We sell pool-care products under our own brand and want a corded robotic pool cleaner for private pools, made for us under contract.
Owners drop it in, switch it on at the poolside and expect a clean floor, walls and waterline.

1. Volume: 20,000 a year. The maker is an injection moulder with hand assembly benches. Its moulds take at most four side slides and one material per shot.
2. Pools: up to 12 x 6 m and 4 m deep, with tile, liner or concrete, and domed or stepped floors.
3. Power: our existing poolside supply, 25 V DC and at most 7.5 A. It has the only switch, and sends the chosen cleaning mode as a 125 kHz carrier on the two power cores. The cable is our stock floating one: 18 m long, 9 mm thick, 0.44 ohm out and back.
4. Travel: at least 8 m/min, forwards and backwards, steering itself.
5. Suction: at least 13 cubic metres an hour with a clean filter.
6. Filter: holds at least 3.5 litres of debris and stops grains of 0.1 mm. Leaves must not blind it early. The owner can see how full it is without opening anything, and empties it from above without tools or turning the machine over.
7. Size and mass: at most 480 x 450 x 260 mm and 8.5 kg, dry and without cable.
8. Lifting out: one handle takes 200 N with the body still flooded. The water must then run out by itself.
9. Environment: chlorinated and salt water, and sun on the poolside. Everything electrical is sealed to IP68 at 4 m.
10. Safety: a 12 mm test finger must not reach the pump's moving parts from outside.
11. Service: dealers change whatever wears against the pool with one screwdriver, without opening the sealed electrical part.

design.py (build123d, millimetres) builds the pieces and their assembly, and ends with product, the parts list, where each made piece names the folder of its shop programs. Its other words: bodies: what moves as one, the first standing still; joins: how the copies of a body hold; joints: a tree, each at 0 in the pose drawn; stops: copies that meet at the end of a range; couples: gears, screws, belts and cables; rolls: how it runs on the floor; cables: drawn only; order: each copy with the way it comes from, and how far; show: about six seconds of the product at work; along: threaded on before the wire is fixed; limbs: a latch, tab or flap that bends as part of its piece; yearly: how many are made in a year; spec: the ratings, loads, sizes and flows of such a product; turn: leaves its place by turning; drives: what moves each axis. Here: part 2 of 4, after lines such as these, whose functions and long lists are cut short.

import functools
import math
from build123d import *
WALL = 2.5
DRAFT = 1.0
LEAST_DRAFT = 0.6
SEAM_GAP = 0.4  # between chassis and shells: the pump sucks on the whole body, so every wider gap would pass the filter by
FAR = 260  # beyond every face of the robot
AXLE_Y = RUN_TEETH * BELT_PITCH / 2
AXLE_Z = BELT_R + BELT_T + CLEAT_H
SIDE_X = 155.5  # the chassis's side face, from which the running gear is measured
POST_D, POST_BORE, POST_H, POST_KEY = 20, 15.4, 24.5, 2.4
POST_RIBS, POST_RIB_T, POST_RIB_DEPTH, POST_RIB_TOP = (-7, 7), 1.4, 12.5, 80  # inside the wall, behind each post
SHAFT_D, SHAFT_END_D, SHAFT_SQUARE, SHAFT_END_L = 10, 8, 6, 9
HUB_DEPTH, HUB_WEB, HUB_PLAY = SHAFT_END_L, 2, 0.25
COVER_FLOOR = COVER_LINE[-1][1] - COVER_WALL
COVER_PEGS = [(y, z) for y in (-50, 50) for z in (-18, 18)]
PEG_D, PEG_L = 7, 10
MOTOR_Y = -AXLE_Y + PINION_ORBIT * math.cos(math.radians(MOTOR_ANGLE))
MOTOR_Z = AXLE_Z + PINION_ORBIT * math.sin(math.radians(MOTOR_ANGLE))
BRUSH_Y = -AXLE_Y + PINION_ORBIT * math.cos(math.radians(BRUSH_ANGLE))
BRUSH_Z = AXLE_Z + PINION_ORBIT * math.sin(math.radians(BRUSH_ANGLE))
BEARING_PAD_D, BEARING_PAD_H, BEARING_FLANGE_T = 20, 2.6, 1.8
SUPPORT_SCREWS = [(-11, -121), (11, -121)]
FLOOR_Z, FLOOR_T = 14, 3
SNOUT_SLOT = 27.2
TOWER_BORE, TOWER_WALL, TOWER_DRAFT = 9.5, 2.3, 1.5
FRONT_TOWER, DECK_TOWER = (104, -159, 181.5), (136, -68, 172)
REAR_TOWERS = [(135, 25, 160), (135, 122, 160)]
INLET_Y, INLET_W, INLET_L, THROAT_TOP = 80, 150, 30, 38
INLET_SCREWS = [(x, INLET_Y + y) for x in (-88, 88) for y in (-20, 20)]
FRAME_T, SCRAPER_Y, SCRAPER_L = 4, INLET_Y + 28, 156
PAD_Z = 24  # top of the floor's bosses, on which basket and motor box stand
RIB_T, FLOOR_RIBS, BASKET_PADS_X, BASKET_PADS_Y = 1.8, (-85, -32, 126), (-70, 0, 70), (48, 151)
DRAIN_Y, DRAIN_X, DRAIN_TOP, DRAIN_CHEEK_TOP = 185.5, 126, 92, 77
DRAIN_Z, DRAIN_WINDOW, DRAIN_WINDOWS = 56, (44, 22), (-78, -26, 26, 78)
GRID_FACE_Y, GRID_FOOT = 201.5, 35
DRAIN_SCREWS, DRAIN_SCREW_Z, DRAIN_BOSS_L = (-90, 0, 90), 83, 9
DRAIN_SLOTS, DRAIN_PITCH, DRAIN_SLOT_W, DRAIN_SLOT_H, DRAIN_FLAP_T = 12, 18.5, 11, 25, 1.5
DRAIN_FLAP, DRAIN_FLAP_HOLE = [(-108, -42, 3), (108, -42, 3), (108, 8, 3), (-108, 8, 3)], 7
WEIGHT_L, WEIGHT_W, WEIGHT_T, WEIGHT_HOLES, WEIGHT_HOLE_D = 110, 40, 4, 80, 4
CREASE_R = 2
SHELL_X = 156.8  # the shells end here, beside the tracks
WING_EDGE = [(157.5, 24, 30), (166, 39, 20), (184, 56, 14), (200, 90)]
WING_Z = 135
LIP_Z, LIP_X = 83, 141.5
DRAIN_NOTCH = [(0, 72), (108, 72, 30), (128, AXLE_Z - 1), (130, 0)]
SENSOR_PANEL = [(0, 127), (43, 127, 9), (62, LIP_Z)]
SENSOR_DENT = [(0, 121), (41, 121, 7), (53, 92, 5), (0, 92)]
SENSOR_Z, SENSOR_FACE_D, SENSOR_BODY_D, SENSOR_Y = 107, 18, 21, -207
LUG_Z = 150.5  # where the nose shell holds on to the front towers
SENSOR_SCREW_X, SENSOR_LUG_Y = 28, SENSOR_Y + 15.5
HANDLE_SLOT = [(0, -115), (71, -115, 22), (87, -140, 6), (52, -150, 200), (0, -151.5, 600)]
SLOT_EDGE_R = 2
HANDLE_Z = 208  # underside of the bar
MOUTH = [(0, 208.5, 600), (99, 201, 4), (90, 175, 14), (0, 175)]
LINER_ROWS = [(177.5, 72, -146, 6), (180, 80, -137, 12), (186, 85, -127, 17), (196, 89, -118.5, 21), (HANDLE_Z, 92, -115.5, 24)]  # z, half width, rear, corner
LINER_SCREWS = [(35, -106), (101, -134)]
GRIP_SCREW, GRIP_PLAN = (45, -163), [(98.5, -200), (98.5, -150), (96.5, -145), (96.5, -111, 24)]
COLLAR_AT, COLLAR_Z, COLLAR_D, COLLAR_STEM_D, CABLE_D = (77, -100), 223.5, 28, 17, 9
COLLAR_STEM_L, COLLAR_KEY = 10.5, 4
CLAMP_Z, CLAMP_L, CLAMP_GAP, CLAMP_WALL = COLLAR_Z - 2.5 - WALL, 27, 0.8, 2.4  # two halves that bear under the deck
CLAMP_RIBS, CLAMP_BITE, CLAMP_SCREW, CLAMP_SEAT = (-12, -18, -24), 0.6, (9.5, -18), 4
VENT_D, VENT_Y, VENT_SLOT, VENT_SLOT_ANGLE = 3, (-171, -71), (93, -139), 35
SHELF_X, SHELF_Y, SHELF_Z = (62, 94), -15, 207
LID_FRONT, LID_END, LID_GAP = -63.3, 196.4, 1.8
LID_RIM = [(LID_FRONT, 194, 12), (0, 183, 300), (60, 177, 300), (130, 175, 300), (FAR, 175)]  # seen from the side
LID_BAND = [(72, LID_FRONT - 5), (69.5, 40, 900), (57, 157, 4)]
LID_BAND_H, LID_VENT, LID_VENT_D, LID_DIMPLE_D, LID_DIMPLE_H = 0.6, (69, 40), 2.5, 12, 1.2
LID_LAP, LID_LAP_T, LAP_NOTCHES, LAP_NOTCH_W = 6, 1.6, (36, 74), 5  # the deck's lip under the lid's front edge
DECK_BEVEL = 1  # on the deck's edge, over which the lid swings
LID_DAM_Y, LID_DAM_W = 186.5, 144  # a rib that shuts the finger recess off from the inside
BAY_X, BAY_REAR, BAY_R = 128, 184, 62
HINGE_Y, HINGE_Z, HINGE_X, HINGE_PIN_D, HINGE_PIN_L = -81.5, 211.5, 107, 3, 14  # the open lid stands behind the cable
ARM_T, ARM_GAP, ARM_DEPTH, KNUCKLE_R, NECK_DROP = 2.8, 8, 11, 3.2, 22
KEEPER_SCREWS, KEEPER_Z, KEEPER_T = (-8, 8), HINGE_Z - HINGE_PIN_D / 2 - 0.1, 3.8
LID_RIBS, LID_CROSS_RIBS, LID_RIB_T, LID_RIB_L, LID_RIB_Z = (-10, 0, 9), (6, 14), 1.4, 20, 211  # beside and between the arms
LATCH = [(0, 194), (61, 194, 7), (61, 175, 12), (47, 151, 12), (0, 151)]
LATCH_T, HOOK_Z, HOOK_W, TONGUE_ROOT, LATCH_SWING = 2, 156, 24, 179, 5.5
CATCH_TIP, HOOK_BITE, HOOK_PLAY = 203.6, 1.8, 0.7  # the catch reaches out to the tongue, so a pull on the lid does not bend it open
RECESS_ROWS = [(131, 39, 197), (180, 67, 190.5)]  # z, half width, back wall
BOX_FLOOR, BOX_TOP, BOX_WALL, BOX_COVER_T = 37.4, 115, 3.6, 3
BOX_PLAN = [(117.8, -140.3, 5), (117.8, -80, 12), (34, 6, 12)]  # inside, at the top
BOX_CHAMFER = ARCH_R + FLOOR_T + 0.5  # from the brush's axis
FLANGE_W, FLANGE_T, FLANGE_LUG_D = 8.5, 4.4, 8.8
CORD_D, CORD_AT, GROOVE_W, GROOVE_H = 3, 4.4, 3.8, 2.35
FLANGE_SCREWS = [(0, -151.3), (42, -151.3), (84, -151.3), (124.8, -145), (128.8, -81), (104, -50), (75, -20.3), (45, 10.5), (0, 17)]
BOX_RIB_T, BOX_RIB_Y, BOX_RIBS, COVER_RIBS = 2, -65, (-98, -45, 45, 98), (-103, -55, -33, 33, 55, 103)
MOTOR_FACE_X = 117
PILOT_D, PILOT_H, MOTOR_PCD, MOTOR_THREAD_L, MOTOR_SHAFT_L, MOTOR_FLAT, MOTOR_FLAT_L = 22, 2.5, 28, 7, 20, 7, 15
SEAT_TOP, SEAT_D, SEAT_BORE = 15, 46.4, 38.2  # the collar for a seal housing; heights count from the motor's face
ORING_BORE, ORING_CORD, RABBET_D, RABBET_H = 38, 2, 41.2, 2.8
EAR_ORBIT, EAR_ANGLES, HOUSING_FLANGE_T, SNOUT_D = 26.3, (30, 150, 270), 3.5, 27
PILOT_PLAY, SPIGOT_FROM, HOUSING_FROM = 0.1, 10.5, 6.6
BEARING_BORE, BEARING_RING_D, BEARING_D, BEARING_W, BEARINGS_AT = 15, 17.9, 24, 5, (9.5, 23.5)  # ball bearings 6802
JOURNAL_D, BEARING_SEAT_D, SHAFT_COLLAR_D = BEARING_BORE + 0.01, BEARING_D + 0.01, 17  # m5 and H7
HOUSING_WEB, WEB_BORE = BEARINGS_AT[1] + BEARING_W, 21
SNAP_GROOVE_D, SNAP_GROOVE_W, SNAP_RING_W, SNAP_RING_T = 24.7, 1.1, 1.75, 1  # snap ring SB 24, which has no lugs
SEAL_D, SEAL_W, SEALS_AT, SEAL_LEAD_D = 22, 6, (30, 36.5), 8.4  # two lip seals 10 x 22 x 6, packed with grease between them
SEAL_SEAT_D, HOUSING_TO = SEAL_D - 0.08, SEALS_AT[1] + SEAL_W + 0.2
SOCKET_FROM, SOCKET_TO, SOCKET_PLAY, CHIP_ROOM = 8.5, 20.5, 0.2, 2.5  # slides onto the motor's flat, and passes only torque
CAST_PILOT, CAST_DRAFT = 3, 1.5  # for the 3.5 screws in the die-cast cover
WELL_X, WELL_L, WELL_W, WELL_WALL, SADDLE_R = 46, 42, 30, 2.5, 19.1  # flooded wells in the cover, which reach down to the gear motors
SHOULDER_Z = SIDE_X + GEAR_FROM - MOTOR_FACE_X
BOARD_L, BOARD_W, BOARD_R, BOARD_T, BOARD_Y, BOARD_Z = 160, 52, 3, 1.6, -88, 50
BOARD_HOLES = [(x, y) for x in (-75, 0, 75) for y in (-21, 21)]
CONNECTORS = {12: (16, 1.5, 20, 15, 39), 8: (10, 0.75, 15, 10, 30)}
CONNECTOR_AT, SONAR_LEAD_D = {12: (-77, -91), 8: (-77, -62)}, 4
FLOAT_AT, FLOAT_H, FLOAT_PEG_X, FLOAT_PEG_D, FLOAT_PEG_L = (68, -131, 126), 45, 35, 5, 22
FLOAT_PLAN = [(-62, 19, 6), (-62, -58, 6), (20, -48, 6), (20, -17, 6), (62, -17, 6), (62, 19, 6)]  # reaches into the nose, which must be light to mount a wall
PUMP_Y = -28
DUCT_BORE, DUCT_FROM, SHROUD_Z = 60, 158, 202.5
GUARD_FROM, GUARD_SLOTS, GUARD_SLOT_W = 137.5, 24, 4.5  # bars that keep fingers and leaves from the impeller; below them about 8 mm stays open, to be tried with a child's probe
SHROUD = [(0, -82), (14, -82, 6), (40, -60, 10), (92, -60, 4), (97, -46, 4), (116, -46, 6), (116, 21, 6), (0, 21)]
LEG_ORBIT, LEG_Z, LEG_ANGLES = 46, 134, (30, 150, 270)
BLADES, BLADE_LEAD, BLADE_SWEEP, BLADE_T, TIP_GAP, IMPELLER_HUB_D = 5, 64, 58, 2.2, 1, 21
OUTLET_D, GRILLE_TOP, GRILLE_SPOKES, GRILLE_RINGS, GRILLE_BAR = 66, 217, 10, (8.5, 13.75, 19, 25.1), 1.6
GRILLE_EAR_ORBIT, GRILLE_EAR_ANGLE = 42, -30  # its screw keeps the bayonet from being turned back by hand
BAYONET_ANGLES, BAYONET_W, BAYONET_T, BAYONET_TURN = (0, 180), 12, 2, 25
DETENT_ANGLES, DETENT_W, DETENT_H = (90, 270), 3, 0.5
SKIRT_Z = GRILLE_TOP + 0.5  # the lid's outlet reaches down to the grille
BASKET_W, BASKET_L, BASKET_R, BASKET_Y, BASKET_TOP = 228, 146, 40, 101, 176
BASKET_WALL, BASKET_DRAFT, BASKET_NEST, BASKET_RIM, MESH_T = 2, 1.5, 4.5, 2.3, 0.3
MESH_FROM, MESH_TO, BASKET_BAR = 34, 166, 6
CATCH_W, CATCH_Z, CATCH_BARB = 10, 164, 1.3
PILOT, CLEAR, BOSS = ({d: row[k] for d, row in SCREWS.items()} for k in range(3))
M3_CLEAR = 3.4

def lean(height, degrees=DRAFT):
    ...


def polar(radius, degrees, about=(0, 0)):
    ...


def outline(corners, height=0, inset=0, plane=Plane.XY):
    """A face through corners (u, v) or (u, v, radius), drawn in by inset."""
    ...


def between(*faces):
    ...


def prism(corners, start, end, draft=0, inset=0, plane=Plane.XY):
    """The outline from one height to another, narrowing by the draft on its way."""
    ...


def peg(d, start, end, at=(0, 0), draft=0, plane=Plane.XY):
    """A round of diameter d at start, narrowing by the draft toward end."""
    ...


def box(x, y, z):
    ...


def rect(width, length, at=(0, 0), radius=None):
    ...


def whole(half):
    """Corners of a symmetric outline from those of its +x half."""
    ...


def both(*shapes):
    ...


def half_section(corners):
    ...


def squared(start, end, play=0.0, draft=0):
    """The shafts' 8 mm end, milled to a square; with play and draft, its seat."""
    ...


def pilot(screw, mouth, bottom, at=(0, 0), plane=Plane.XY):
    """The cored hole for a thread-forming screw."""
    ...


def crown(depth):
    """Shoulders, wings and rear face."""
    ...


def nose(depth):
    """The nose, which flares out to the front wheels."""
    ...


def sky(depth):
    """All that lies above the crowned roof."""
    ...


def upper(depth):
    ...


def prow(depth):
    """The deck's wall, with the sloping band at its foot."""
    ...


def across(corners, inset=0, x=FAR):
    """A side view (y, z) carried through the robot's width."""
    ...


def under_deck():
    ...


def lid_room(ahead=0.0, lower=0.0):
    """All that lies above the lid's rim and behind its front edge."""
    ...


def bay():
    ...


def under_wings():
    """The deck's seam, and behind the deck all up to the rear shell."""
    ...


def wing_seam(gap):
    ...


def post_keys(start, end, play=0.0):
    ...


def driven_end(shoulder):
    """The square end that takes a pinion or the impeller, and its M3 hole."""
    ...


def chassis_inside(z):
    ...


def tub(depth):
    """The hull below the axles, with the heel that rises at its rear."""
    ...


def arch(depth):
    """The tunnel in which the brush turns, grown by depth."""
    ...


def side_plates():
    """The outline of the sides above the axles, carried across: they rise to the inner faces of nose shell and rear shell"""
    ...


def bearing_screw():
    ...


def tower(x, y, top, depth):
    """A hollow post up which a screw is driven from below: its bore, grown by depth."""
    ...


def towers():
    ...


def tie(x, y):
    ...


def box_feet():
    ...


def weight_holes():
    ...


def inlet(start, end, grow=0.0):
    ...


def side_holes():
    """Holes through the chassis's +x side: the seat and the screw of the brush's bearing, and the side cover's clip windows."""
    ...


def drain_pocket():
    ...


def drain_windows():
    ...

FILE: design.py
def make_chassis():
    side, rear = Plane.YZ.offset(SIDE_X), Plane.XZ
    taper = between(*(outline(rect(2 * chassis_inside(z), 2 * FAR), z) for z in (FLOOR_Z, 170)))
    low, high, half = MOTOR_Z - SNOUT_SLOT / 2, 125, SNOUT_SLOT / 2 - 0.15
    slot = [(MOTOR_Y + k * (half + lean(z - low, LEAST_DRAFT)), z, *r) for k, z, *r in ((-1, high), (-1, low, half), (1, low, half), (1, high))]
    with BuildPart() as chassis:
        add(tub(0))
        add(tub(FLOOR_T) & taper, mode=Mode.SUBTRACT)
        add([plate.cut(taper) for plate in side_plates()])
        add(across(slot), mode=Mode.SUBTRACT)  # the motor unit's snouts drop in here
        add([arch(FLOOR_T) & tub(0), arch(FLOOR_T) & nose(WALL + SEAM_GAP) & box((-FAR, FAR), (-FAR, 0), (AXLE_Z, FAR))])
        # rear bulkhead, with its drain windows and the bosses of the grid
        bulkhead = prism(rect(2 * DRAIN_X + 6.8, 40, (0, DRAIN_Y + 16.5)), FLOOR_Z, DRAIN_CHEEK_TOP, LEAST_DRAFT)
        add([bulkhead & tub(0), bulkhead & box((-FAR, FAR), (0, FAR), (AXLE_Z, FAR)) & crown(WALL + SEAM_GAP)])
        add(prism(rect(2 * DRAIN_X - 1, 10, (0, DRAIN_Y + 2.2)), DRAIN_CHEEK_TOP, DRAIN_TOP, LEAST_DRAFT))
        add([drain_pocket(), *drain_windows()], mode=Mode.SUBTRACT)
        add([peg(BOSS[2.9] + 0.4, -DRAIN_Y, -DRAIN_Y - DRAIN_BOSS_L, (x, DRAIN_SCREW_Z), DRAFT, rear) for x in DRAIN_SCREWS])
        add([pilot(2.9, -DRAIN_Y - DRAIN_BOSS_L, -DRAIN_Y, (x, DRAIN_SCREW_Z), rear) for x in DRAIN_SCREWS], mode=Mode.SUBTRACT)
        # posts and bosses
        add([tower(*at, TOWER_WALL) for at in towers()])
        add(both(*(tie(x, y) for x, y, _ in (DECK_TOWER, *REAR_TOWERS))))
        add([peg(BOSS[3.5], PAD_Z, FLOOR_Z + 1, at, -DRAFT) for at in INLET_SCREWS + SUPPORT_SCREWS + weight_holes()])
        add([peg(TOWER_BORE + 2 * TOWER_WALL, PAD_Z, FLOOR_Z + 1, at, -DRAFT) for at in box_feet()])
        add([prism(rect(RIB_T, 28, (x, y)), PAD_Z, FLOOR_Z + 1, -DRAFT) for x in BASKET_PADS_X for y in BASKET_PADS_Y])
        add([prism(rect(2 * chassis_inside(FLOOR_Z) + 2, RIB_T, (0, y)), PAD_Z - 1, FLOOR_Z + 1, -DRAFT) for y in FLOOR_RIBS])
        fork = prism(rect(11, 2.6, (SENSOR_SCREW_X, SENSOR_LUG_Y + 1.4)), SENSOR_Z + 5, 80, -LEAST_DRAFT)  # for the sensor panel's screws
        add(both(fork.cut(prism(rect(CLEAR[2.9], 10, (SENSOR_SCREW_X, SENSOR_LUG_Y)), SENSOR_Z - 2, 120, -DRAFT))))
        gusset = across([(SENSOR_LUG_Y + 1, 78), (SENSOR_LUG_Y + 17, 78), (SENSOR_LUG_Y + 4, SENSOR_Z - 4), (SENSOR_LUG_Y + 1, SENSOR_Z - 4)])
        add(both(gusset & prism(rect(RIB_T, FAR, (SENSOR_SCREW_X, SENSOR_LUG_Y)), SENSOR_Z, 70, -LEAST_DRAFT)))
        rib = lambda y: prism(rect(POST_RIB_DEPTH - 2, POST_RIB_T, (SIDE_X - 1 - POST_RIB_DEPTH / 2, y)), POST_RIB_TOP, FLOOR_Z + 1, -LEAST_DRAFT)
        add(both(*(rib(y + step) for y in (-AXLE_Y, AXLE_Y) for step in POST_RIBS)))
        add(inlet(FLOOR_Z + 1, THROAT_TOP, 2.2))
        add([arch(0), inlet(FLOOR_Z, THROAT_TOP + 1), *(tower(*at, 0) for at in towers())], mode=Mode.SUBTRACT)
        add([peg(CLEAR[4.2], z - 5, z, (x, y)) for x, y, z in towers()], mode=Mode.SUBTRACT)
        add([peg(PILOT[3.5], FLOOR_Z, PAD_Z, at) for at in INLET_SCREWS + SUPPORT_SCREWS + weight_holes()], mode=Mode.SUBTRACT)
        add([hole for at in box_feet() for hole in (peg(TOWER_BORE, PAD_Z - WALL, FLOOR_Z - 1, at, -DRAFT), peg(CLEAR[4.2], FLOOR_Z, PAD_Z, at))], mode=Mode.SUBTRACT)
        # axle posts and the side covers' sockets
        boss = peg(BOSS[3.5], POST_H, 0, draft=-LEAST_DRAFT).cut(pilot(3.5, POST_H, 0))
        post = peg(POST_D, -1, POST_H, draft=LEAST_DRAFT).fuse(post_keys(-1, POST_H - 1)).cut(peg(POST_BORE, POST_H, 0, draft=LEAST_DRAFT)).fuse(boss)
        socket = peg(PEG_D + 3.2, COVER_FLOOR, -1, draft=-LEAST_DRAFT).cut(peg(PEG_D, COVER_FLOOR, 0, draft=LEAST_DRAFT))
        cover_post = peg(BOSS[3.5], COVER_FLOOR, -1, draft=-LEAST_DRAFT).cut(pilot(3.5, COVER_FLOOR, 0))
        add(both(*(side * Pos(y, AXLE_Z) * post for y in (-AXLE_Y, AXLE_Y)), *(side * Pos(y, AXLE_Z + z) * socket for y, z in COVER_PEGS), side * Pos(0, AXLE_Z) * cover_post))
        pads = (((BRUSH_Y, BRUSH_Z), BEARING_PAD_D), (bearing_screw(), BOSS[2.9]))  # under the flange of the brush's bearing
        add(both(*(peg(d, SIDE_X + BEARING_PAD_H, SIDE_X - 1, at, -DRAFT, Plane.YZ) for at, d in pads)))
        add(both(*side_holes()), mode=Mode.SUBTRACT)
    return chassis.part


def scraper_section():
    """A T whose head lies in the inlet frame and whose blade trails over the floor."""
    head, blade = 4, 1.2
    corners = [(-head, 0), (head, 0), (head, -2), (blade, -2), (blade, -FRAME_T), (5.2, -FLOOR_Z), (3.8, -FLOOR_Z), (-blade, -FRAME_T), (-blade, -2), (-head, -2)]
    return [(SCRAPER_Y + y, FLOOR_Z + z) for y, z in corners]


def make_scraper():
    with BuildPart() as scraper:
        extrude(outline(scraper_section(), plane=Plane.YZ), SCRAPER_L / 2, both=True)
    return scraper.part


def make_inlet_frame():
    low = FLOOR_Z - FRAME_T
    with BuildPart() as frame:
        add(prism(rect(194, 68, (0, INLET_Y + 4), 8), FLOOR_Z, low, 25))
        add(prism(rect(INLET_W, INLET_L, (0, INLET_Y), 6), FLOOR_Z, low, -30), mode=Mode.SUBTRACT)
        for width, z in ((8.4, FLOOR_Z - 2), (2.8, low)):  # the scraper's head and blade
            add(prism(rect(SCRAPER_L + 0.6, width, (0, SCRAPER_Y)), z, FLOOR_Z), mode=Mode.SUBTRACT)
        add([peg(CLEAR[3.5], low, FLOOR_Z, at) for at in INLET_SCREWS], mode=Mode.SUBTRACT)
    return frame.part


def make_trim_weight():
    with BuildPart() as weight:
        Box(WEIGHT_L, WEIGHT_W, WEIGHT_T, align=(Align.CENTER, Align.CENTER, Align.MIN))
        with GridLocations(WEIGHT_HOLES, 0, 2, 1):
            Hole(WEIGHT_HOLE_D / 2)
    return weight.part


def make_drain_flap():
    with BuildPart() as flap:
        extrude(outline(DRAIN_FLAP), DRAIN_FLAP_T)
        with Locations(*[(x, 0) for x in DRAIN_SCREWS]):
            Hole(DRAIN_FLAP_HOLE / 2)
    return flap.part


def grid_body(depth):
    """All that lies ahead of the drain grid's outer face, less depth."""
    face, ledge = DRAIN_Y + DRAIN_FLAP_T - 0.2 + WALL, DRAIN_NOTCH[0][1] + 1
    top, foot, wall = DRAIN_TOP + 2 * depth, GRID_FOOT - 2 * depth, WALL - depth
    line = [(face, top), (face, ledge + 2, 2.6), (GRID_FACE_Y, ledge, 3.5), (GRID_FACE_Y - 1, GRID_FOOT + 10, 22), (face + 1 - depth, foot), (150, foot), (150, top)]
    cups = [peg(BOSS[2.9] + 1 + 2 * wall, depth + 0.5 - face, -DRAIN_Y - DRAIN_BOSS_L - wall, (x, DRAIN_SCREW_Z), DRAFT, Plane.XZ) for x in DRAIN_SCREWS]
    return across(line, depth, DRAIN_X - SEAM_GAP + depth).fuse(*cups)


def make_drain_grid():
    start, end, notch = DRAIN_Y + 6, GRID_FACE_Y + 8, DRAIN_NOTCH[0][1]
    with BuildPart() as grid:
        add(grid_body(0))
        lip = across([(start, notch), (start, notch + 2.3), (end, notch + 2), (end, notch + 0.3)], x=DRAIN_X - SEAM_GAP)
        add(lip & crown(WALL + SEAM_GAP))  # reaches out to the rear shell
        add(grid_body(WALL), mode=Mode.SUBTRACT)
        add(box((-FAR, FAR), (0, DRAIN_Y + DRAIN_FLAP_T - 0.2), (0, FAR)), mode=Mode.SUBTRACT)
        with GridLocations(DRAIN_PITCH, 0, DRAIN_SLOTS, 1):
            add(prism(rect(DRAIN_SLOT_W, DRAIN_SLOT_H, (0, DRAIN_Z), 2), -end, -DRAIN_Y, plane=Plane.XZ), mode=Mode.SUBTRACT)
        add([peg(CLEAR[2.9], -end, -DRAIN_Y, (x, DRAIN_SCREW_Z), plane=Plane.XZ) for x in DRAIN_SCREWS], mode=Mode.SUBTRACT)
    return grid.part


# ---------------------------------------------------------------- shells


def through_nose(half, inset=0.0, draft=0, start=-230, end=-185):
    return prism(whole(half), -start, -end, draft, inset, Plane.XZ)


def nose_notches():
    """Room for the brush and for the sensor panel, open downward."""
    (x, z), (top_x, top_z, _) = SENSOR_PANEL[-1], SENSOR_PANEL[1]
    foot = (x + (x - top_x) / (top_z - z) * 3, z - 3)
    return [through_nose([(0, LIP_Z), (LIP_X, LIP_Z, 10), (LIP_X + 2, 0), (0, 0)]), through_nose([*SENSOR_PANEL[:-1], foot, (0, foot[1])])]


def nose_lug():
    x, y, _ = FRONT_TOWER
    return [(x - 13, y + 10.3, 10), (x - 13, y - 45), (x + 28, y - 45), (x + 13, y + 10.3, 10)]


def nose_cup(depth):
    """The cup that sits over a front tower, less depth."""
    x, y, top = FRONT_TOWER
    return peg(TOWER_BORE + 2 * TOWER_WALL + 0.3 + 2 * (1 - depth / WALL) * 2.2, top + WALL - depth, LUG_Z - depth, (x, y), -TOWER_DRAFT)


def make_nose_shell():
    x, y, top = FRONT_TOWER
    snout = peg(SNOUT_SLOT, 0, FAR, (MOTOR_Y, MOTOR_Z), plane=Plane.YZ)
    tongue = prism(rect(2.8, SNOUT_SLOT + 0.5, (SIDE_X - 1.6, MOTOR_Y)), 126, MOTOR_Z + 5, LEAST_DRAFT).cut(snout)
    with BuildPart() as shell:
        add(nose(0) & box((-SHELL_X, SHELL_X), (-FAR, FAR), (AXLE_Z, FAR)))
        add(nose(WALL), mode=Mode.SUBTRACT)
        add(under_wings(), mode=Mode.INTERSECT)
        add(nose_notches(), mode=Mode.SUBTRACT)
        add(both(tongue & nose(WALL / 2)))  # closes the slot over the motor unit's snout
        lug = (prism(nose_lug(), LUG_Z, LUG_Z + WALL) & nose(WALL / 2)).fuse(nose_cup(0))
        add(both(lug.cut(nose_cup(WALL), peg(CLEAR[4.2], top, top + WALL, (x, y)))))
    return shell.part


def dent(grow):
    return through_nose(SENSOR_DENT, -3 - grow, 20, SENSOR_Y - 7.5, SENSOR_Y + 8.5)


def make_sensor_panel():
    front, socket_end = Plane.XZ, SENSOR_Y + 10
    with BuildPart() as panel:
        add(nose(0) & through_nose([*SENSOR_PANEL, (0, LIP_Z)], 0.25, end=SENSOR_Y + 11))
        add(nose(WALL).cut(dent(2.2).cut(nose(3 + WALL))), mode=Mode.SUBTRACT)
        add(peg(SENSOR_BODY_D + 4, -socket_end, -SENSOR_Y, (0, SENSOR_Z), -DRAFT, front))
        add([peg(BOSS[2.9], -SENSOR_LUG_Y, -SENSOR_Y - 2, (x, SENSOR_Z), -DRAFT, front) for x in (-SENSOR_SCREW_X, SENSOR_SCREW_X)])
        add(dent(0).cut(nose(3)), mode=Mode.SUBTRACT)
        add(peg(SENSOR_FACE_D + 0.2, 3.5 - SENSOR_Y, -4.5 - SENSOR_Y, (0, SENSOR_Z), -DRAFT, front), mode=Mode.SUBTRACT)
        add(peg(SENSOR_BODY_D + 0.1, -SENSOR_Y - 3, -socket_end, (0, SENSOR_Z), -DRAFT, front), mode=Mode.SUBTRACT)
        add([pilot(2.9, -SENSOR_LUG_Y, -SENSOR_LUG_Y + 9, (x, SENSOR_Z), front) for x in (-SENSOR_SCREW_X, SENSOR_SCREW_X)], mode=Mode.SUBTRACT)
    return panel.part


def recess(depth):
    """The finger recess behind the latch, grown by depth."""
    (z0, x0, y0), (z1, x1, y1) = RECESS_ROWS
    floor = Pos(0, y0, z0) * Rot(-DRAFT, 0, 0) * outline(rect(2 * x0, 50, (0, 25), 5), -depth, -depth)
    return between(floor, outline(rect(2 * x1, 50, (0, y1 + 25), 5), z1, -depth * 1.15))


def catch():
    """A shelf on three gussets in the finger recess, under which the latch's hook snaps"""
    root, under = RECESS_ROWS[1][2] + 1, HOOK_Z + HOOK_PLAY
    shelf = across([(root, under - 0.15), (CATCH_TIP, under), (CATCH_TIP, under + 1), (CATCH_TIP - 1.5, under + WALL), (root, under + WALL)], x=HOOK_W / 2 + 3)
    slope = across([(root, under + 1), (CATCH_TIP - 2, under + 1), (CATCH_TIP - 2, under + WALL), (root, under + 10)])
    return shelf.fuse(*(slope & prism(rect(RIB_T, 60, (k * HOOK_W / 2, CATCH_TIP)), under, under + 10, DRAFT) for k in (-1, 0, 1)))


def rear_notches():
    """Room for the tracks under the wings, and for the drain grid."""
    return [*both(box((SHELL_X, FAR), (-FAR, FAR), (0, WING_Z))), box((-FAR, FAR), (-FAR, FAR), (0, AXLE_Z)), through_nose([*DRAIN_NOTCH, (0, 0)], start=195, end=FAR)]


def make_rear_shell():
    plan = prism(whole([*wing_seam(0.2), *WING_EDGE, (WING_EDGE[-1][0], FAR)]), 0, FAR)
    with BuildPart() as shell:
        add((crown(0) & plan).cut(lid_room(), recess(0)))
        add(crown(WALL).cut(lid_room(lower=WALL), recess(WALL)), mode=Mode.SUBTRACT)  # leaves the ledge on which the lid lies
        add([bay(), *rear_notches()], mode=Mode.SUBTRACT)
        add(catch())
        for x, y, z in REAR_TOWERS:
            boss = peg(BOSS[4.2], z, 190, (x, y), -DRAFT).cut(lid_room(lower=WALL / 2))
            add(both(boss.cut(pilot(4.2, z, 190, (x, y)).cut(lid_room(lower=WALL)))))
    return shell.part


def handle_slot(depth):
    return prism(whole(HANDLE_SLOT), HANDLE_Z - (0 if depth else 1), 232, -4, 1.3 - depth)


def mouth():
    return prism(whole(MOUTH), 230, 160, plane=Plane.XZ).cut(prow(WALL + 1.5))


def shelves(top, low):
    """Tongues that reach back under the lid."""
    y = LID_FRONT + LID_LAP + 0.3
    return both(prism([(SHELF_X[0] - 6, y - WALL), (SHELF_X[1], y - WALL), (SHELF_X[1], SHELF_Y, 3), (SHELF_X[0] + 8, SHELF_Y, 8)], low, top))


def lid_lip():
    """A notched lip that laps under the lid's front edge and shuts the gap in which it swings, and the risers of the shelves."""
    edge, lap = LID_FRONT - LID_GAP, LID_FRONT + LID_LAP
    lip = box((-SHELF_X[1], SHELF_X[1]), (edge - LID_LAP_T, lap), (200, 240)) & sky(WALL + 0.2 + LID_LAP_T)
    riser = [(lap + 0.3, SHELF_Z - 1), (lap + 0.1, 224), (lap + 0.1 - WALL, 224), (lap + 0.3 - WALL, SHELF_Z - 1)]
    lip = lip.fuse(*both(prism(riser, SHELF_X[0] - 6, SHELF_X[1], plane=Plane.YZ)))
    notches = both(*(box((x - LAP_NOTCH_W / 2, x + LAP_NOTCH_W / 2), (LID_FRONT + 2, 0), (SHELF_Z, 240)) for x in LAP_NOTCHES))
    return lip.cut(box((-FAR, FAR), (edge, 0), (200, 250)) & sky(WALL + 0.2)).cut(sky(WALL / 2)).cut(peg(OUTLET_D + 7, 200, 240, (0, PUMP_Y)), *notches)


@functools.cache
def deck_block(depth):
    return upper(depth) & prow(depth)


def deck_boss(x, y, z, screw):
    """A screw boss that hangs from the deck's skin down to z, cored up to the wall."""
    under = lambda post, depth: post & deck_block(depth) if screw > 4 else post.cut(sky(depth))
    return under(peg(BOSS[screw], z, 232, (x, y), -LEAST_DRAFT), WALL / 2).cut(under(pilot(screw, z, 232, (x, y)), WALL))


def make_deck():
    edge, (cx, cy) = LID_FRONT - LID_GAP, COLLAR_AT
    fixings = [(*FRONT_TOWER[:2], FRONT_TOWER[2] + WALL, 4.2), (*DECK_TOWER, 4.2), *((*at, HANDLE_Z, 2.9) for at in LINER_SCREWS),
               (*GRIP_SCREW, HANDLE_Z + 6, 2.9), *((HINGE_X, HINGE_Y + y, KEEPER_Z, 2.9) for y in KEEPER_SCREWS)]
    saddle = prism(rect(ARM_GAP - 1.2, 12, (HINGE_X, HINGE_Y)), KEEPER_Z, 225, -DRAFT).cut(
        across([(HINGE_Y - 1.7, 195), (HINGE_Y - 1.65, HINGE_Z + 1.65, 1.6), (HINGE_Y + 1.65, HINGE_Z + 1.65, 1.6), (HINGE_Y + 1.7, 195)]))
    saddle = saddle.cut(prism(rect(ARM_GAP - 4.6, 9, (HINGE_X, HINGE_Y)), HINGE_Z - 3, 225, DRAFT))
    start = HINGE_Y + KEEPER_SCREWS[1] + 2  # a rib carries the edge on which the open lid stops
    stop_rib = across([(start, KEEPER_Z + 1), (edge - 0.5, KEEPER_Z + 3), (edge - 0.5, 225), (start, 225)]) & prism(rect(1.4, FAR, (HINGE_X, HINGE_Y)), KEEPER_Z, 225, -LEAST_DRAFT)
    x, y, z, _ = fixings[0]  # a web ties each front boss to the wall, for the pull on the handle
    web = prism(rect(1.3, 20, (x, y - 13)), z, 215, -LEAST_DRAFT) & deck_block(WALL / 2)
    with BuildPart() as deck:
        add(deck_block(0))
        fillet([e for e in deck.edges() if e.bounding_box().min.Z > 150 and e.bounding_box().max.Z > 215 and e.bounding_box().min.Y < -150], CREASE_R)
        add(handle_slot(0), mode=Mode.SUBTRACT)
        fillet([e for e in deck.edges() if e.bounding_box().min.Z > 220 and -153 < e.center().Y < -112 and abs(e.center().X) < 88], SLOT_EDGE_R)
        add(prism(whole([*wing_seam(-0.2), (FAR, 0), (FAR, -FAR)]), 0, FAR), mode=Mode.INTERSECT)
        add([under_deck(), lid_room(LID_GAP)], mode=Mode.SUBTRACT)
        chamfer([e for e in deck.edges() if e.center().Z > 220 and abs(e.center().Y - edge) < 0.01], DECK_BEVEL)
        ledges = [box(x, (edge, FAR), (0, FAR)) & lid_room(LID_GAP, WALL) for x in ((BAY_X, FAR), (-FAR, -BAY_X))]  # the lid lies on these
        add(deck_block(WALL).cut(*ledges, handle_slot(WALL)), mode=Mode.SUBTRACT)
        add(mouth(), mode=Mode.SUBTRACT)
        add(shelves(SHELF_Z, SHELF_Z - WALL))
        add(lid_lip())
        # bosses and the hinge pins' saddles
        add(both(saddle.cut(sky(WALL / 2)), stop_rib.cut(sky(WALL / 2)), web, *(deck_boss(*fixing) for fixing in fixings)))
        add(peg(COLLAR_D + 4.5, CLAMP_Z, 230, COLLAR_AT, -5).cut(sky(WALL / 2)))
        add([peg(COLLAR_D + 0.8, COLLAR_Z - 2, 232, COLLAR_AT, -5), peg(COLLAR_STEM_D + 0.3, 210, 232, COLLAR_AT)], mode=Mode.SUBTRACT)
        add(Pos(cx, cy) * collar_key(COLLAR_Z, COLLAR_Z - 6, 0.3), mode=Mode.SUBTRACT)
        # air vents
        add([peg(VENT_D, 215, 235, (0, y)) for y in VENT_Y], mode=Mode.SUBTRACT)
        add(both(Pos(*VENT_SLOT) * Rot(0, 0, VENT_SLOT_ANGLE) * prism(rect(9, 2.2, radius=1), 215, 235)), mode=Mode.SUBTRACT)
    return deck.part


def trough(depth):
    """The hollow that the fingers reach into, grown by depth."""
    wires = []
    for k, (z, x, rear, r) in enumerate(LINER_ROWS):
        z -= depth * (1, 0.7, 0.4, 0.15, 0)[k]
        wires.append(outline(whole([(x + 20, -215), (x + 20, -185), (x, -158, 12), (x, rear, r)]), z, -depth * (0.3, 0.75, 0.95, 1, 1)[k]).outer_wire())
    return Solid.make_loft(wires)


def make_handle_liner():
    with BuildPart() as liner:
        add(trough(WALL))
        for (x, y), (i, j) in zip(LINER_SCREWS, ((0, 4), (4, 0))):
            lug = prism(rect(10 + 2 * i, 10 + 2 * j, (x - i, y - j), 4), HANDLE_Z - WALL, HANDLE_Z)
            add(both(lug.cut(peg(CLEAR[2.9], 200, 210, (x, y)))))
        add(trough(0), mode=Mode.SUBTRACT)
        add(prow(WALL + 0.3), mode=Mode.INTERSECT)
    return liner.part


def make_handle_grip():
    with BuildPart() as grip:  # closes the bar from below, and the liner's top beside the slot
        add(prism(whole(GRIP_PLAN), HANDLE_Z, HANDLE_Z + WALL, DRAFT) & prow(WALL + 0.2))
        add([handle_slot(WALL + 0.2), box((-60, 60), (-130, 0), (0, FAR))], mode=Mode.SUBTRACT)
        add(both(peg(11.5, HANDLE_Z + 1, HANDLE_Z + 6, GRIP_SCREW, DRAFT)))
        add(both(peg(7, HANDLE_Z, HANDLE_Z + 4, GRIP_SCREW, DRAFT), peg(CLEAR[2.9], HANDLE_Z, HANDLE_Z + 6, GRIP_SCREW)), mode=Mode.SUBTRACT)
    return grip.part


def make_hinge_keeper():
    with BuildPart() as keeper:  # a bridge that shuts a hinge pin's saddle
        add(prism(rect(ARM_GAP - 1.2, 2 * KEEPER_SCREWS[1] + 7, radius=2), -KEEPER_T, 0, DRAFT))
        with Locations(*[(0, y) for y in KEEPER_SCREWS]):
            Hole(CLEAR[2.9] / 2)
    return keeper.part


def collar_key(top, low, play=0.0):
    """Keeps the collar from turning in the deck, and the cable from winding up under it"""
    return prism(rect(COLLAR_KEY + play, COLLAR_STEM_D / 2 + 3 + play, (0, COLLAR_STEM_D / 4 + 1.5)), top, low)


def make_cable_collar():
    r, stem, bore, end = COLLAR_D / 2, COLLAR_STEM_D / 2, CABLE_D / 2, -COLLAR_STEM_L
    with BuildPart() as collar:
        revolve(half_section([(bore + 2.2, 2), (r - 0.3, 2, 1.8), (r, -2), (stem, -2), (stem - 0.3, end + 1), (stem - 1, end), (bore, end), (bore + 0.3, -2)]), Axis.Z)
        add(collar_key(-2, -1.7 - WALL).cut(peg(COLLAR_STEM_D - 1, 0, end)))
    return collar.part

def make_cable_clamp():
    """One of two like halves: its mouth grips the collar's stem, and three ribs bite into the cable's jacket."""
    stem, bore, step, face = COLLAR_STEM_D / 2 - 0.5, CABLE_D / 2, COLLAR_Z - COLLAR_STEM_L - CLAMP_Z - 0.5, CLAMP_GAP / 2
    ribs = [(bore - bite, z + rise) for z in CLAMP_RIBS[::-1] for bite, rise in ((0, -0.8), (CLAMP_BITE, -0.5), (CLAMP_BITE, 0.5), (0, 1.5))]
    outside = [(stem + CLAMP_WALL, 0), (stem + CLAMP_WALL, step - CLAMP_WALL), (bore + CLAMP_WALL, step - CLAMP_WALL - 2), (bore + CLAMP_WALL, -CLAMP_L)]
    (x, z), back = CLAMP_SCREW, stem + CLAMP_WALL
    with BuildPart() as clamp:
        revolve(half_section([(0, 0), *outside, (0, -CLAMP_L)]), Axis.Z)
        add(prism(whole([(back + 1, 0), (x + 5, z, 8), (x + 1, -CLAMP_L, 3)]), 0, face + CLAMP_WALL, plane=Plane.XZ))
        add([peg(BOSS[3.5] + 0.4, 0, top, (at, z), DRAFT, Plane.XZ) for at, top in ((x, CLAMP_SEAT), (-x, back))])
        revolve(half_section([(0, -CLAMP_L), (bore + 0.5, -CLAMP_L), *ribs, (bore, step), (stem, step), (stem, 0), (0, 0)]), Axis.Z, mode=Mode.SUBTRACT)
        add([peg(d, 0, back, (at, z), plane=Plane.XZ) for at, d in ((x, CLEAR[3.5]), (-x, PILOT[3.5]))], mode=Mode.SUBTRACT)
        add([peg(BOSS[3.5], CLAMP_SEAT, back, (x, z), -DRAFT, Plane.XZ), box((-FAR, FAR), (-face, FAR), (-FAR, FAR))], mode=Mode.SUBTRACT)
    return clamp.part


# ---------------------------------------------------------------- lid


def arm_lines():
    """A goose neck about the hinge, seen from the side: its hollow edge, which stops under the deck, and its back."""
    reach, drop, top = LID_FRONT - HINGE_Y, NECK_DROP, 8
    at = lambda u, v, *radius: (HINGE_Y + u, HINGE_Z + v, *radius)
    hollow = [at(reach, top), at(reach - 0.3, -drop, reach - 2.5), at(0.4, -drop, 1), at(KNUCKLE_R + 0.4, KNUCKLE_R, KNUCKLE_R - 0.2)]
    back = [at(-KNUCKLE_R, KNUCKLE_R, KNUCKLE_R), at(-ARM_DEPTH - 3, -drop - ARM_DEPTH, 8), at(reach + ARM_DEPTH, -drop - ARM_DEPTH, drop + 2), at(reach + ARM_DEPTH + 6, top)]
    return hollow, back


def hinge_hole():
    return peg(HINGE_PIN_D - 0.04, HINGE_X - 10, FAR, (HINGE_Y, HINGE_Z), plane=Plane.YZ)


def lid_vent():
    """A conical dimple round an air hole."""
    x, y = LID_VENT
    top = sky(-LID_BAND_H).find_intersection_points(Axis((x, y, 0), (0, 0, 1)))[0][0].Z
    r, hole, low = LID_DIMPLE_D / 2, LID_VENT_D / 2, top - LID_DIMPLE_H - LID_BAND_H
    return Pos(x, y) * Solid.revolve(half_section([(0, low - WALL), (hole, low - WALL), (hole, low), (r, top), (r, top + 2), (0, top + 2)]), 360, Axis.Z)


def make_lid():
    hollow, back = arm_lines()
    cheeks = [across(hollow + back) & prism(rect(ARM_T + 0.5, 200, (HINGE_X + k * (ARM_GAP + ARM_T) / 2, HINGE_Y)), 222, 165, 0.55) for k in (-1, 1)]
    ribs = [rect(LID_RIB_T, LID_RIB_L, (HINGE_X + x, LID_FRONT + 1 + LID_RIB_L / 2)) for x in LID_RIBS]
    ribs += [rect(LID_RIB_L + LID_RIB_T, LID_RIB_T, (HINGE_X - 0.5, LID_FRONT + y)) for y in LID_CROSS_RIBS]
    comb = Part() + [prism(rib, 222, LID_RIB_Z, DRAFT) for rib in ribs]
    with BuildPart() as lid:
        add(upper(0) & lid_room())
        add(upper(WALL), mode=Mode.SUBTRACT)
        add((prism(whole(LID_BAND), 190, 240) & sky(WALL / 2) & lid_room()).cut(sky(-LID_BAND_H)))
        add((peg(OUTLET_D + 3, 190, 240, (0, PUMP_Y)) & sky(WALL / 2)).cut(sky(-LID_BAND_H - 0.7)))  # rim of the outlet
        add(box((-FAR, FAR), (LID_END, FAR), (0, FAR)), mode=Mode.SUBTRACT)  # a land for the gate, behind the latch
        add(both(comb.fuse(*cheeks).cut(sky(WALL / 2))))
        add(prism(rect(LID_DAM_W, LID_RIB_T, (0, LID_DAM_Y)), 195, LID_RIM[-1][1] + 0.3, LEAST_DRAFT) & upper(WALL / 2))
        r, knee = OUTLET_D / 2, SKIRT_Z + 3
        turned = lambda line: Pos(0, PUMP_Y) * Solid.revolve(half_section([(0, SKIRT_Z), *line, (0, 240)]), 360, Axis.Z)
        add(turned([(r + 0.3, SKIRT_Z), (r + 1.4, knee), (r + 1.4, 240)]).cut(sky(WALL / 2)))
        add([turned([(r - 1.8, SKIRT_Z), (r, knee), (r, 240)]), *both(lid_vent(), hinge_hole())], mode=Mode.SUBTRACT)
    return lid.part


def make_latch():
    tip = CATCH_TIP - HOOK_BITE
    lead_in = across([(tip, HOOK_Z - 0.7), (tip, HOOK_Z - 4), (tip + 3, HOOK_Z - 4)])
    hook = prism(rect(HOOK_W, 2.6, (0, HOOK_Z - 1.3)), -tip, -215, -LEAST_DRAFT, plane=Plane.XZ).cut(lead_in)
    slit = prism(rect(1.6, 60, (HOOK_W / 2 + 1.2, TONGUE_ROOT - 30), 0.7), -215, -185, plane=Plane.XZ)
    with BuildPart() as latch:
        add(crown(-LATCH_T) & through_nose(LATCH, start=160, end=230))
        add([crown(0), *both(slit)], mode=Mode.SUBTRACT)  # the slits free the hook's tongue
        add(hook & crown(-LATCH_T / 2))
    return latch.part

# ---------------------------------------------------------------- sealed motor unit; on each shaft z counts from the motor's face


def seat(wall, pilot_d=PILOT[3.5]):
    """The collar that takes a seal housing, and what is cut out of it and of the wall under it"""
    bosses, step, boss = [], SEAT_TOP - RABBET_H, (PILOT_D + PILOT_PLAY) / 2
    for a in EAR_ANGLES:
        bosses.append(peg(BOSS[3.5], SEAT_TOP, 1, polar(EAR_ORBIT, a), -LEAST_DRAFT))
        bosses.append(Rot(0, 0, a) * prism(rect(5, 6, (EAR_ORBIT - 3, 0)), SEAT_TOP, 1, -LEAST_DRAFT))
    bore = half_section([(0, -3), (boss, -3), (boss, wall), (SEAT_BORE / 2 - 0.1, wall), (SEAT_BORE / 2, step),
                         (RABBET_D / 2, step), (RABBET_D / 2, SEAT_TOP - 0.5), (RABBET_D / 2 + 0.3, SEAT_TOP), (0, SEAT_TOP)])
    holes = [peg(M3_CLEAR, -3, wall, polar(MOTOR_PCD / 2, 45 + 90 * k)) for k in range(4)]
    pilots = [peg(pilot_d, SEAT_TOP, wall + 1, polar(EAR_ORBIT, a), LEAST_DRAFT) for a in EAR_ANGLES]
    return peg(SEAT_D, SEAT_TOP, 1, draft=-LEAST_DRAFT).fuse(*bosses), Solid.revolve(bore, 360, Axis.Z).fuse(*holes), pilots


def flange_screws():
    return whole(FLANGE_SCREWS)


def flange(start, end):
    return prism(whole(BOX_PLAN), start, end, inset=-FLANGE_W).fuse(*(peg(FLANGE_LUG_D, start, end, at) for at in flange_screws()))


def box_body(depth, top=BOX_TOP):
    """The motor box's outside less depth, with the chamfer that clears the brush tunnel."""
    chamfer = Pos(0, BRUSH_Y, BRUSH_Z) * Rot(30, 0, 0) * box((-FAR, FAR), (-100, BOX_CHAMFER + depth), (-100, 100))
    return prism(whole(BOX_PLAN), top, BOX_FLOOR + depth, LEAST_DRAFT, depth - BOX_WALL).cut(chamfer)


def make_motor_box():
    collar, bore, pilots = seat(BOX_WALL)
    end = Plane.YZ * Pos(MOTOR_Y, MOTOR_Z, MOTOR_FACE_X)
    floor = BOX_FLOOR + BOX_WALL
    rail = [(MOTOR_FACE_X + x, z) for x, z in ((2, floor - 1), (2, MOTOR_Z + 16), (0, MOTOR_Z + 14), (0, MOTOR_Z - 17), (-0.4, floor - 1))]
    with BuildPart() as part:
        add([box_body(0), flange(BOX_TOP - FLANGE_T, BOX_TOP)])
        add([peg(BOSS[3.5], BOX_TOP - 1, BOX_TOP - 13, at, DRAFT) for at in flange_screws()])
        add([peg(BOSS[4.2], PAD_Z, BOX_FLOOR + 1, at, -DRAFT) for at in box_feet()])
        add(both(end * collar))
        add(box_body(BOX_WALL), mode=Mode.SUBTRACT)
        add(both(*(prism(rail, -MOTOR_Y + k * 7, -MOTOR_Y + k * 13, plane=Plane.XZ) & box_body(1) for k in (1, -1))))  # upright seats for the gear motors
        add([peg(BOSS[2.9], BOARD_Z, floor - 1, (x, BOARD_Y + y), -DRAFT) for x, y in BOARD_HOLES])
        add([prism(rect(BOX_RIB_T, 160, (x, BOX_RIB_Y)), floor + 4, floor - 1, -DRAFT) & box_body(1) for x in BOX_RIBS])
        groove = prism(whole(BOX_PLAN), BOX_TOP - GROOVE_H, BOX_TOP, inset=-CORD_AT - GROOVE_W / 2)
        add(groove.cut(prism(whole(BOX_PLAN), 0, FAR, inset=GROOVE_W / 2 - CORD_AT)), mode=Mode.SUBTRACT)
        add(both(*(end * hole for hole in (bore, *pilots))), mode=Mode.SUBTRACT)
        add([pilot(3.5, BOX_TOP, BOX_TOP - 11, at) for at in flange_screws()], mode=Mode.SUBTRACT)
        add([pilot(4.2, PAD_Z, BOX_FLOOR, at) for at in box_feet()], mode=Mode.SUBTRACT)
        add([pilot(2.9, BOARD_Z, floor, (x, BOARD_Y + y)) for x, y in BOARD_HOLES], mode=Mode.SUBTRACT)
    return part.part


def legs():
    return [polar(LEG_ORBIT, a, (0, PUMP_Y)) for a in LEG_ANGLES]


def float_pegs():
    return [(side * FLOAT_AT[0] + x, FLOAT_AT[1]) for side in (1, -1) for x in (-FLOAT_PEG_X, FLOAT_PEG_X)]


def well(depth):
    """The hollow in the cover whose floor lies on a gear motor's heat pad: its outside, less depth."""
    saddle = peg(2 * (SADDLE_R + depth), 0, FAR, (MOTOR_Y, MOTOR_Z), plane=Plane.YZ)
    return prism(rect(WELL_L, WELL_W, (WELL_X, MOTOR_Y), 6), FLOAT_AT[2], MOTOR_Z, 2 * CAST_DRAFT, depth).cut(saddle)


def make_box_cover():
    """Die-cast, so that it stays flat on its O-ring and gives the motors' heat to the water."""
    collar, bore, pilots = seat(BOX_COVER_T, CAST_PILOT)
    top, peg_top, on_pump = BOX_TOP + BOX_COVER_T, FLOAT_AT[2] + FLOAT_PEG_L, Pos(0, PUMP_Y, BOX_TOP) * Rot(0, 0, 180)
    with BuildPart() as cover:
        add([flange(BOX_TOP, top), on_pump * collar])
        add(box((0, FLANGE_SCREWS[1][0]), (FLANGE_SCREWS[1][1] - FLANGE_LUG_D / 2, BOX_PLAN[0][1]), (BOX_TOP, top)))  # a land for the gate
        ribs = [rect(BOX_RIB_T, 200, (x, BOX_RIB_Y)) for x in COVER_RIBS] + [rect(FAR, BOX_RIB_T, (0, y)) for y in (FLOAT_AT[1], PUMP_Y - LEG_ORBIT)]
        add([prism(rib, FLOAT_AT[2], top - 1, -CAST_DRAFT) & prism(whole(BOX_PLAN), 0, FAR, -DRAFT, 1) for rib in ribs])
        add([peg(BOSS[3.5], LEG_Z, top - 1, at, -CAST_DRAFT) for at in legs()] + [peg(FLOAT_PEG_D, peg_top, top - 1, at, -DRAFT) for at in float_pegs()])
        add(both(well(0) & box((0, FAR), (-FAR, 0), (0, top))))
        add([*both(well(WELL_WALL)), *(on_pump * hole for hole in (bore, *pilots))], mode=Mode.SUBTRACT)
        add([peg(CAST_PILOT + 0.1, LEG_Z, top + 4, at, DRAFT) for at in legs()], mode=Mode.SUBTRACT)
        add([peg(CLEAR[3.5], BOX_TOP, top, at) for at in flange_screws()], mode=Mode.SUBTRACT)
        add([peg(CONNECTORS[size][0] + 0.2, BOX_TOP, top, at) for size, at in CONNECTOR_AT.items()], mode=Mode.SUBTRACT)  # M16 and M10 bulkhead sockets
    return cover.part


def make_seal_housing():
    top, end, groove = SEAT_TOP + HOUSING_FLANGE_T, HOUSING_TO, BEARINGS_AT[0] - SNAP_GROOVE_W
    spigot, bearing, seal = (SEAT_BORE - PILOT_PLAY) / 2, BEARING_SEAT_D / 2, SEAL_SEAT_D / 2
    tube = bearing + WALL
    outside = [(tube, HOUSING_FROM), (tube + 0.2, SEAT_TOP + 0.5), (spigot - 2.2, SEAT_TOP + 0.5), (spigot - 2, SPIGOT_FROM), (spigot - 0.6, SPIGOT_FROM),
               (spigot, SPIGOT_FROM + 0.8), (spigot, SEAT_TOP), (SEAT_D / 2, SEAT_TOP), (SEAT_D / 2, top), (tube + 1.5, top), (tube + 0.3, top + 1.5),
               (tube, HOUSING_WEB), (SNOUT_D / 2, SEALS_AT[0] + 1), (SNOUT_D / 2 - 0.2, end)]
    seal_seat = [(seal + 0.4, end), (seal, end - 0.8), (seal, SEALS_AT[0]), (WEB_BORE / 2 - 1, SEALS_AT[0]), (WEB_BORE / 2, HOUSING_WEB)]
    bearing_seat = [(bearing, HOUSING_WEB), (bearing, BEARINGS_AT[0]), (SNAP_GROOVE_D / 2, BEARINGS_AT[0]), (SNAP_GROOVE_D / 2, groove), (bearing, groove),
                    (bearing, HOUSING_FROM + 0.4), (bearing + 0.4, HOUSING_FROM)]
    with BuildPart() as housing:
        revolve(half_section([*outside, *seal_seat, *bearing_seat]), Axis.Z)
        with BuildSketch(Plane.XY.offset(SEAT_TOP)):
            with PolarLocations(EAR_ORBIT - 1.5, 3):
                SlotOverall(11.5, 8.5)
        extrude(amount=HOUSING_FLANGE_T)
        with PolarLocations(EAR_ORBIT, 3):
            Cylinder(CLEAR[3.5] / 2, 2 * top, mode=Mode.SUBTRACT)
    return housing.part


def output_shaft_line(stock=0.0):
    """The outline (radius, z) from the socket's mouth to the shoulder, with stock on the ground journals and seal land; the slope leads the lips on."""
    land, journal, collar = SHAFT_D / 2 + stock, JOURNAL_D / 2 + stock, SHAFT_COLLAR_D / 2
    near, far, step = BEARINGS_AT[0] + BEARING_W, BEARINGS_AT[1], HOUSING_WEB + 0.5
    return [(journal - 0.4, SOCKET_FROM), (journal, SOCKET_FROM + 0.4), (journal, near), (collar, near), (collar, far), (journal, far), (journal, step - 0.4),
            (journal - 0.4, step), (land, step), (land, SHOULDER_Z - 1.5), (SEAL_LEAD_D / 2, SHOULDER_Z)]


def socket_sizes():
    """The radius of the socket for the motor's shaft, and how far its flat lies from the axis."""
    return (SHAFT_END_D + SOCKET_PLAY) / 2, MOTOR_FLAT - (SHAFT_END_D - SOCKET_PLAY) / 2


def make_output_shaft():
    stub, hole = driven_end(SHOULDER_Z)
    (r, flat), bottom = socket_sizes(), SOCKET_TO + CHIP_ROOM
    drill = (r + flat) / 2
    with BuildPart() as shaft:
        revolve(half_section([*output_shaft_line(), (0, SHOULDER_Z), (0, SOCKET_FROM + r + 0.4), (r + 0.4, SOCKET_FROM)]), Axis.Z)
        add(stub)
        add([hole, peg(2 * r, SOCKET_FROM, SOCKET_TO) & box((-FAR, flat), (-FAR, FAR), (0, FAR))], mode=Mode.SUBTRACT)
        with Locations((drill - r, 0)):  # the broach's pilot hole
            add(Solid.revolve(half_section([(0, SOCKET_FROM), (drill, SOCKET_FROM), (drill, bottom), (0, bottom + lean(drill, 31))]), 360, Axis.Z), mode=Mode.SUBTRACT)
    return shaft.part


def make_control_board():
    with BuildPart() as board:
        with BuildSketch():
            RectangleRounded(BOARD_L, BOARD_W, BOARD_R)
            with Locations(*BOARD_HOLES):
                Circle(1.6, mode=Mode.SUBTRACT)
        extrude(amount=BOARD_T)
    return board.part


def make_float():
    """Alike above and below, so that it is turned over for the right side."""
    ends = (-FLOAT_H / 2, FLOAT_H / 2)
    with BuildPart() as block:
        add([prism(FLOAT_PLAN, 0, z, DRAFT) for z in ends])
        levels = block.edges().group_by(Axis.Z)
        fillet(levels[0] + levels[-1], 4)
        add([peg(FLOAT_PEG_D, z, 0, (x, 0), DRAFT) for x in (-FLOAT_PEG_X, FLOAT_PEG_X) for z in ends], mode=Mode.SUBTRACT)
    return block.part


# ---------------------------------------------------------------- pump: about its own axis


def screw_face(r, z, first, last):
    """A section (r, z) carried along the impeller's helix from one angle to another."""
    angles = [first + (last - first) * k / 4 for k in range(5)]
    section = half_section([(r[0], z[0]), (r[1], z[0]), (r[1], z[1]), (r[0], z[1])]).outer_wire()
    return Solid.make_loft([Pos(0, 0, a * BLADE_LEAD / 360) * Rot(0, 0, -a) * section for a in angles])


def make_impeller():
    """Left-handed blades: seen from above they turn anticlockwise to lift the water, and their drag tightens the hub's screw."""
    hub, top = IMPELLER_HUB_D / 2, HUB_DEPTH + HUB_WEB
    blade = screw_face((hub - 1, DUCT_BORE / 2 - TIP_GAP), (0.8, 0.8 + BLADE_T), 0, BLADE_SWEEP)
    # the hub's draft turns under each blade
    foot = screw_face((hub - 0.8, hub + 1), (-12, 1.5), 0.2, BLADE_SWEEP - 0.2) & peg(IMPELLER_HUB_D + 0.2, 0, top + 3, draft=-LEAST_DRAFT)
    with BuildPart() as impeller:
        revolve(half_section([(0, 0), (6.3, 0), (6.5, HUB_DEPTH), (hub - 2.1, HUB_DEPTH), (hub - 1.9, 0), (hub, 0),
                              (hub - 0.2, top + 3), (hub - 2, top + 3), (hub - 2.3, top), (0, top)]), Axis.Z)
        with PolarLocations(0, BLADES):
            add(blade.fuse(foot))
        add([squared(0, HUB_DEPTH, HUB_PLAY, LEAST_DRAFT), peg(M3_CLEAR, 0, top)], mode=Mode.SUBTRACT)
    return impeller.part


def hook_windows(start, end):
    r = OUTLET_D / 2
    return [Rot(0, 0, a) * box((r + 0.6, r + 4), (-BAYONET_W / 2, BAYONET_W / 2), (start, end)) for a in BAYONET_ANGLES]


def detents(angles, grow=0.0):
    """Ridges on the duct, under the grille's ring; or, grown, the ring's notches."""
    w, r = DETENT_W / 2 + 3 * grow, OUTLET_D / 2
    ridge = prism([(-w, 0), (w, 0), (0, DETENT_H + grow)], r - 2.1 - 10 * grow, r + 10 * grow, plane=Plane.YZ)
    return [Rot(0, 0, a) * ridge for a in angles]


def grille_notches():
    """They take the ridges where the grille is put on, and where it is locked."""
    return detents([a + turn for a in DETENT_ANGLES for turn in (0, BAYONET_TURN)], 0.08)


def make_pump_duct():
    r, low, rim, hook = DUCT_BORE / 2, SHROUD_Z - WALL, OUTLET_D / 2, SHROUD_Z + BAYONET_T
    places = [polar(LEG_ORBIT, a) for a in LEG_ANGLES]
    ear, foot = polar(GRILLE_EAR_ORBIT, GRILLE_EAR_ANGLE), low - 10
    with BuildPart() as duct:
        add(Pos(0, -PUMP_Y) * prism(whole(SHROUD), low, SHROUD_Z))
        add(peg(2 * (r + 3.5), low, GUARD_FROM, draft=DRAFT))
        add([peg(8.6 + 4, LEG_Z, low, at, -DRAFT) for at in places])
        add(peg(BOSS[3.5], foot, low, ear, -DRAFT))  # for the grille's screw
        add([prism(rect(224, 1.8, (0, 42)), low, low - 6, DRAFT)])
        w = BAYONET_W / 2  # hooks of the grille's bayonet; it locks anticlockwise, so the jet's swirl presses it on their stops
        post = prism([(rim + 4, -w), (rim + 6.2, -w), (rim + 6.2, w + 2), (rim + 0.6, w + 2), (rim + 0.6, w), (rim + 4, w)], SHROUD_Z, hook + 2)
        add([*(Rot(0, 0, a) * post for a in BAYONET_ANGLES), *(Pos(0, 0, SHROUD_Z) * ridge for ridge in detents(DETENT_ANGLES))])
        add(hook_windows(hook, hook + 2))
        revolve(half_section([(0, GUARD_FROM), (r + 0.5, GUARD_FROM), (r, DUCT_FROM + 2.5), (r + 0.7, SHROUD_Z), (0, SHROUD_Z)]), Axis.Z, mode=Mode.SUBTRACT)
        with PolarLocations(r + 1, GUARD_SLOTS):
            add(prism(rect(6, GUARD_SLOT_W), GUARD_FROM, DUCT_FROM, DRAFT), mode=Mode.SUBTRACT)
        add([hole for at in places for hole in (peg(8.6, LEG_Z + WALL, SHROUD_Z, at, -DRAFT), peg(CLEAR[3.5], LEG_Z, SHROUD_Z, at))], mode=Mode.SUBTRACT)
        add(hook_windows(low, hook), mode=Mode.SUBTRACT)
        add(pilot(3.5, SHROUD_Z, foot, ear), mode=Mode.SUBTRACT)
    return duct.part


def make_outlet_grille():
    r, height, bars = OUTLET_D / 2, GRILLE_TOP - SHROUD_Z, 3
    with BuildPart() as grille:
        revolve(half_section([(r - 2.3, 0), (r, 0), (r - 0.3, height, 0.8), (r - 2.6, height)]), Axis.Z)
        with BuildSketch(Plane.XY.offset(height - 1 - bars)):
            for ring in GRILLE_RINGS:
                add(Face(Wire.make_circle(ring + GRILLE_BAR / 2), [Wire.make_circle(ring - GRILLE_BAR / 2)]))
            with PolarLocations((r - 1.5 + GRILLE_RINGS[0]) / 2, GRILLE_SPOKES):
                Rectangle(r - 1.5 - GRILLE_RINGS[0], GRILLE_BAR)
        extrude(amount=bars)
        add(peg(2 * GRILLE_RINGS[0], height - 1 - bars, height - 2.3))  # the sunken hub
        lead, trail = BAYONET_W / 2 - 0.1, 0.6 - BAYONET_W / 2
        lug = prism([(r - 1.5, lead), (r + 3.2, lead, 1), (r + 3.2, trail), (r - 1.5, trail)], 0, BAYONET_T - 0.15)
        add([Rot(0, 0, a) * lug for a in BAYONET_ANGLES])
        end = GRILLE_EAR_ORBIT + 4.5
        add(Rot(0, 0, GRILLE_EAR_ANGLE) * prism([(r - 1.5, -4.5), (end, -4.5, 4), (end, 4.5, 4), (r - 1.5, 4.5)], 0, BAYONET_T))
        add(peg(CLEAR[3.5], 0, BAYONET_T, polar(GRILLE_EAR_ORBIT, GRILLE_EAR_ANGLE)), mode=Mode.SUBTRACT)
        add(grille_notches(), mode=Mode.SUBTRACT)
    return grille.part


# ---------------------------------------------------------------- filter


def basket_body(inset, low, top=BASKET_TOP + BASKET_WALL):
    return prism(rect(BASKET_W, BASKET_L, (0, BASKET_Y), BASKET_R), top, low, BASKET_DRAFT, inset + lean(BASKET_TOP + BASKET_WALL - top, BASKET_DRAFT))


def basket_sides():
    """Each side of the baskets: its turn about their middle, its distance from it, its flat width and its windows in a row."""
    wide, narrow = (BASKET_L / 2, BASKET_W - 2 * BASKET_R, 4), (BASKET_W / 2, BASKET_L - 2 * BASKET_R, 2)
    return [(0, *wide), (90, *narrow), (180, *wide), (270, *narrow)]


def basket_windows(turn, reach, flat, count, inset):
    width, height = (flat - 8 + BASKET_BAR) / count, (MESH_TO - MESH_FROM - 8 + BASKET_BAR) / 2
    spots = [((i - (count - 1) / 2) * width, (MESH_FROM + MESH_TO) / 2 + j * height) for i in range(count) for j in (-0.5, 0.5)]
    return [Pos(0, BASKET_Y) * Rot(0, 0, turn) * prism(rect(width - BASKET_BAR, height - BASKET_BAR, at, 3), reach + 1, reach - inset - 7, plane=Plane.XZ) for at in spots]


def basket(inset, low, rim):
    plan = rect(BASKET_W, BASKET_L, (0, BASKET_Y), BASKET_R)
    with BuildPart() as frame:
        add([basket_body(inset, low, rim), prism(plan, rim - BASKET_WALL, rim, inset=-BASKET_RIM)])
        add(basket_body(inset + BASKET_WALL, low + BASKET_WALL), mode=Mode.SUBTRACT)
        add([window for side in basket_sides() for window in basket_windows(*side, inset)], mode=Mode.SUBTRACT)
    return frame.part


def catch_rise():
    return CATCH_Z + BASKET_WALL + lean(CATCH_BARB, 75)
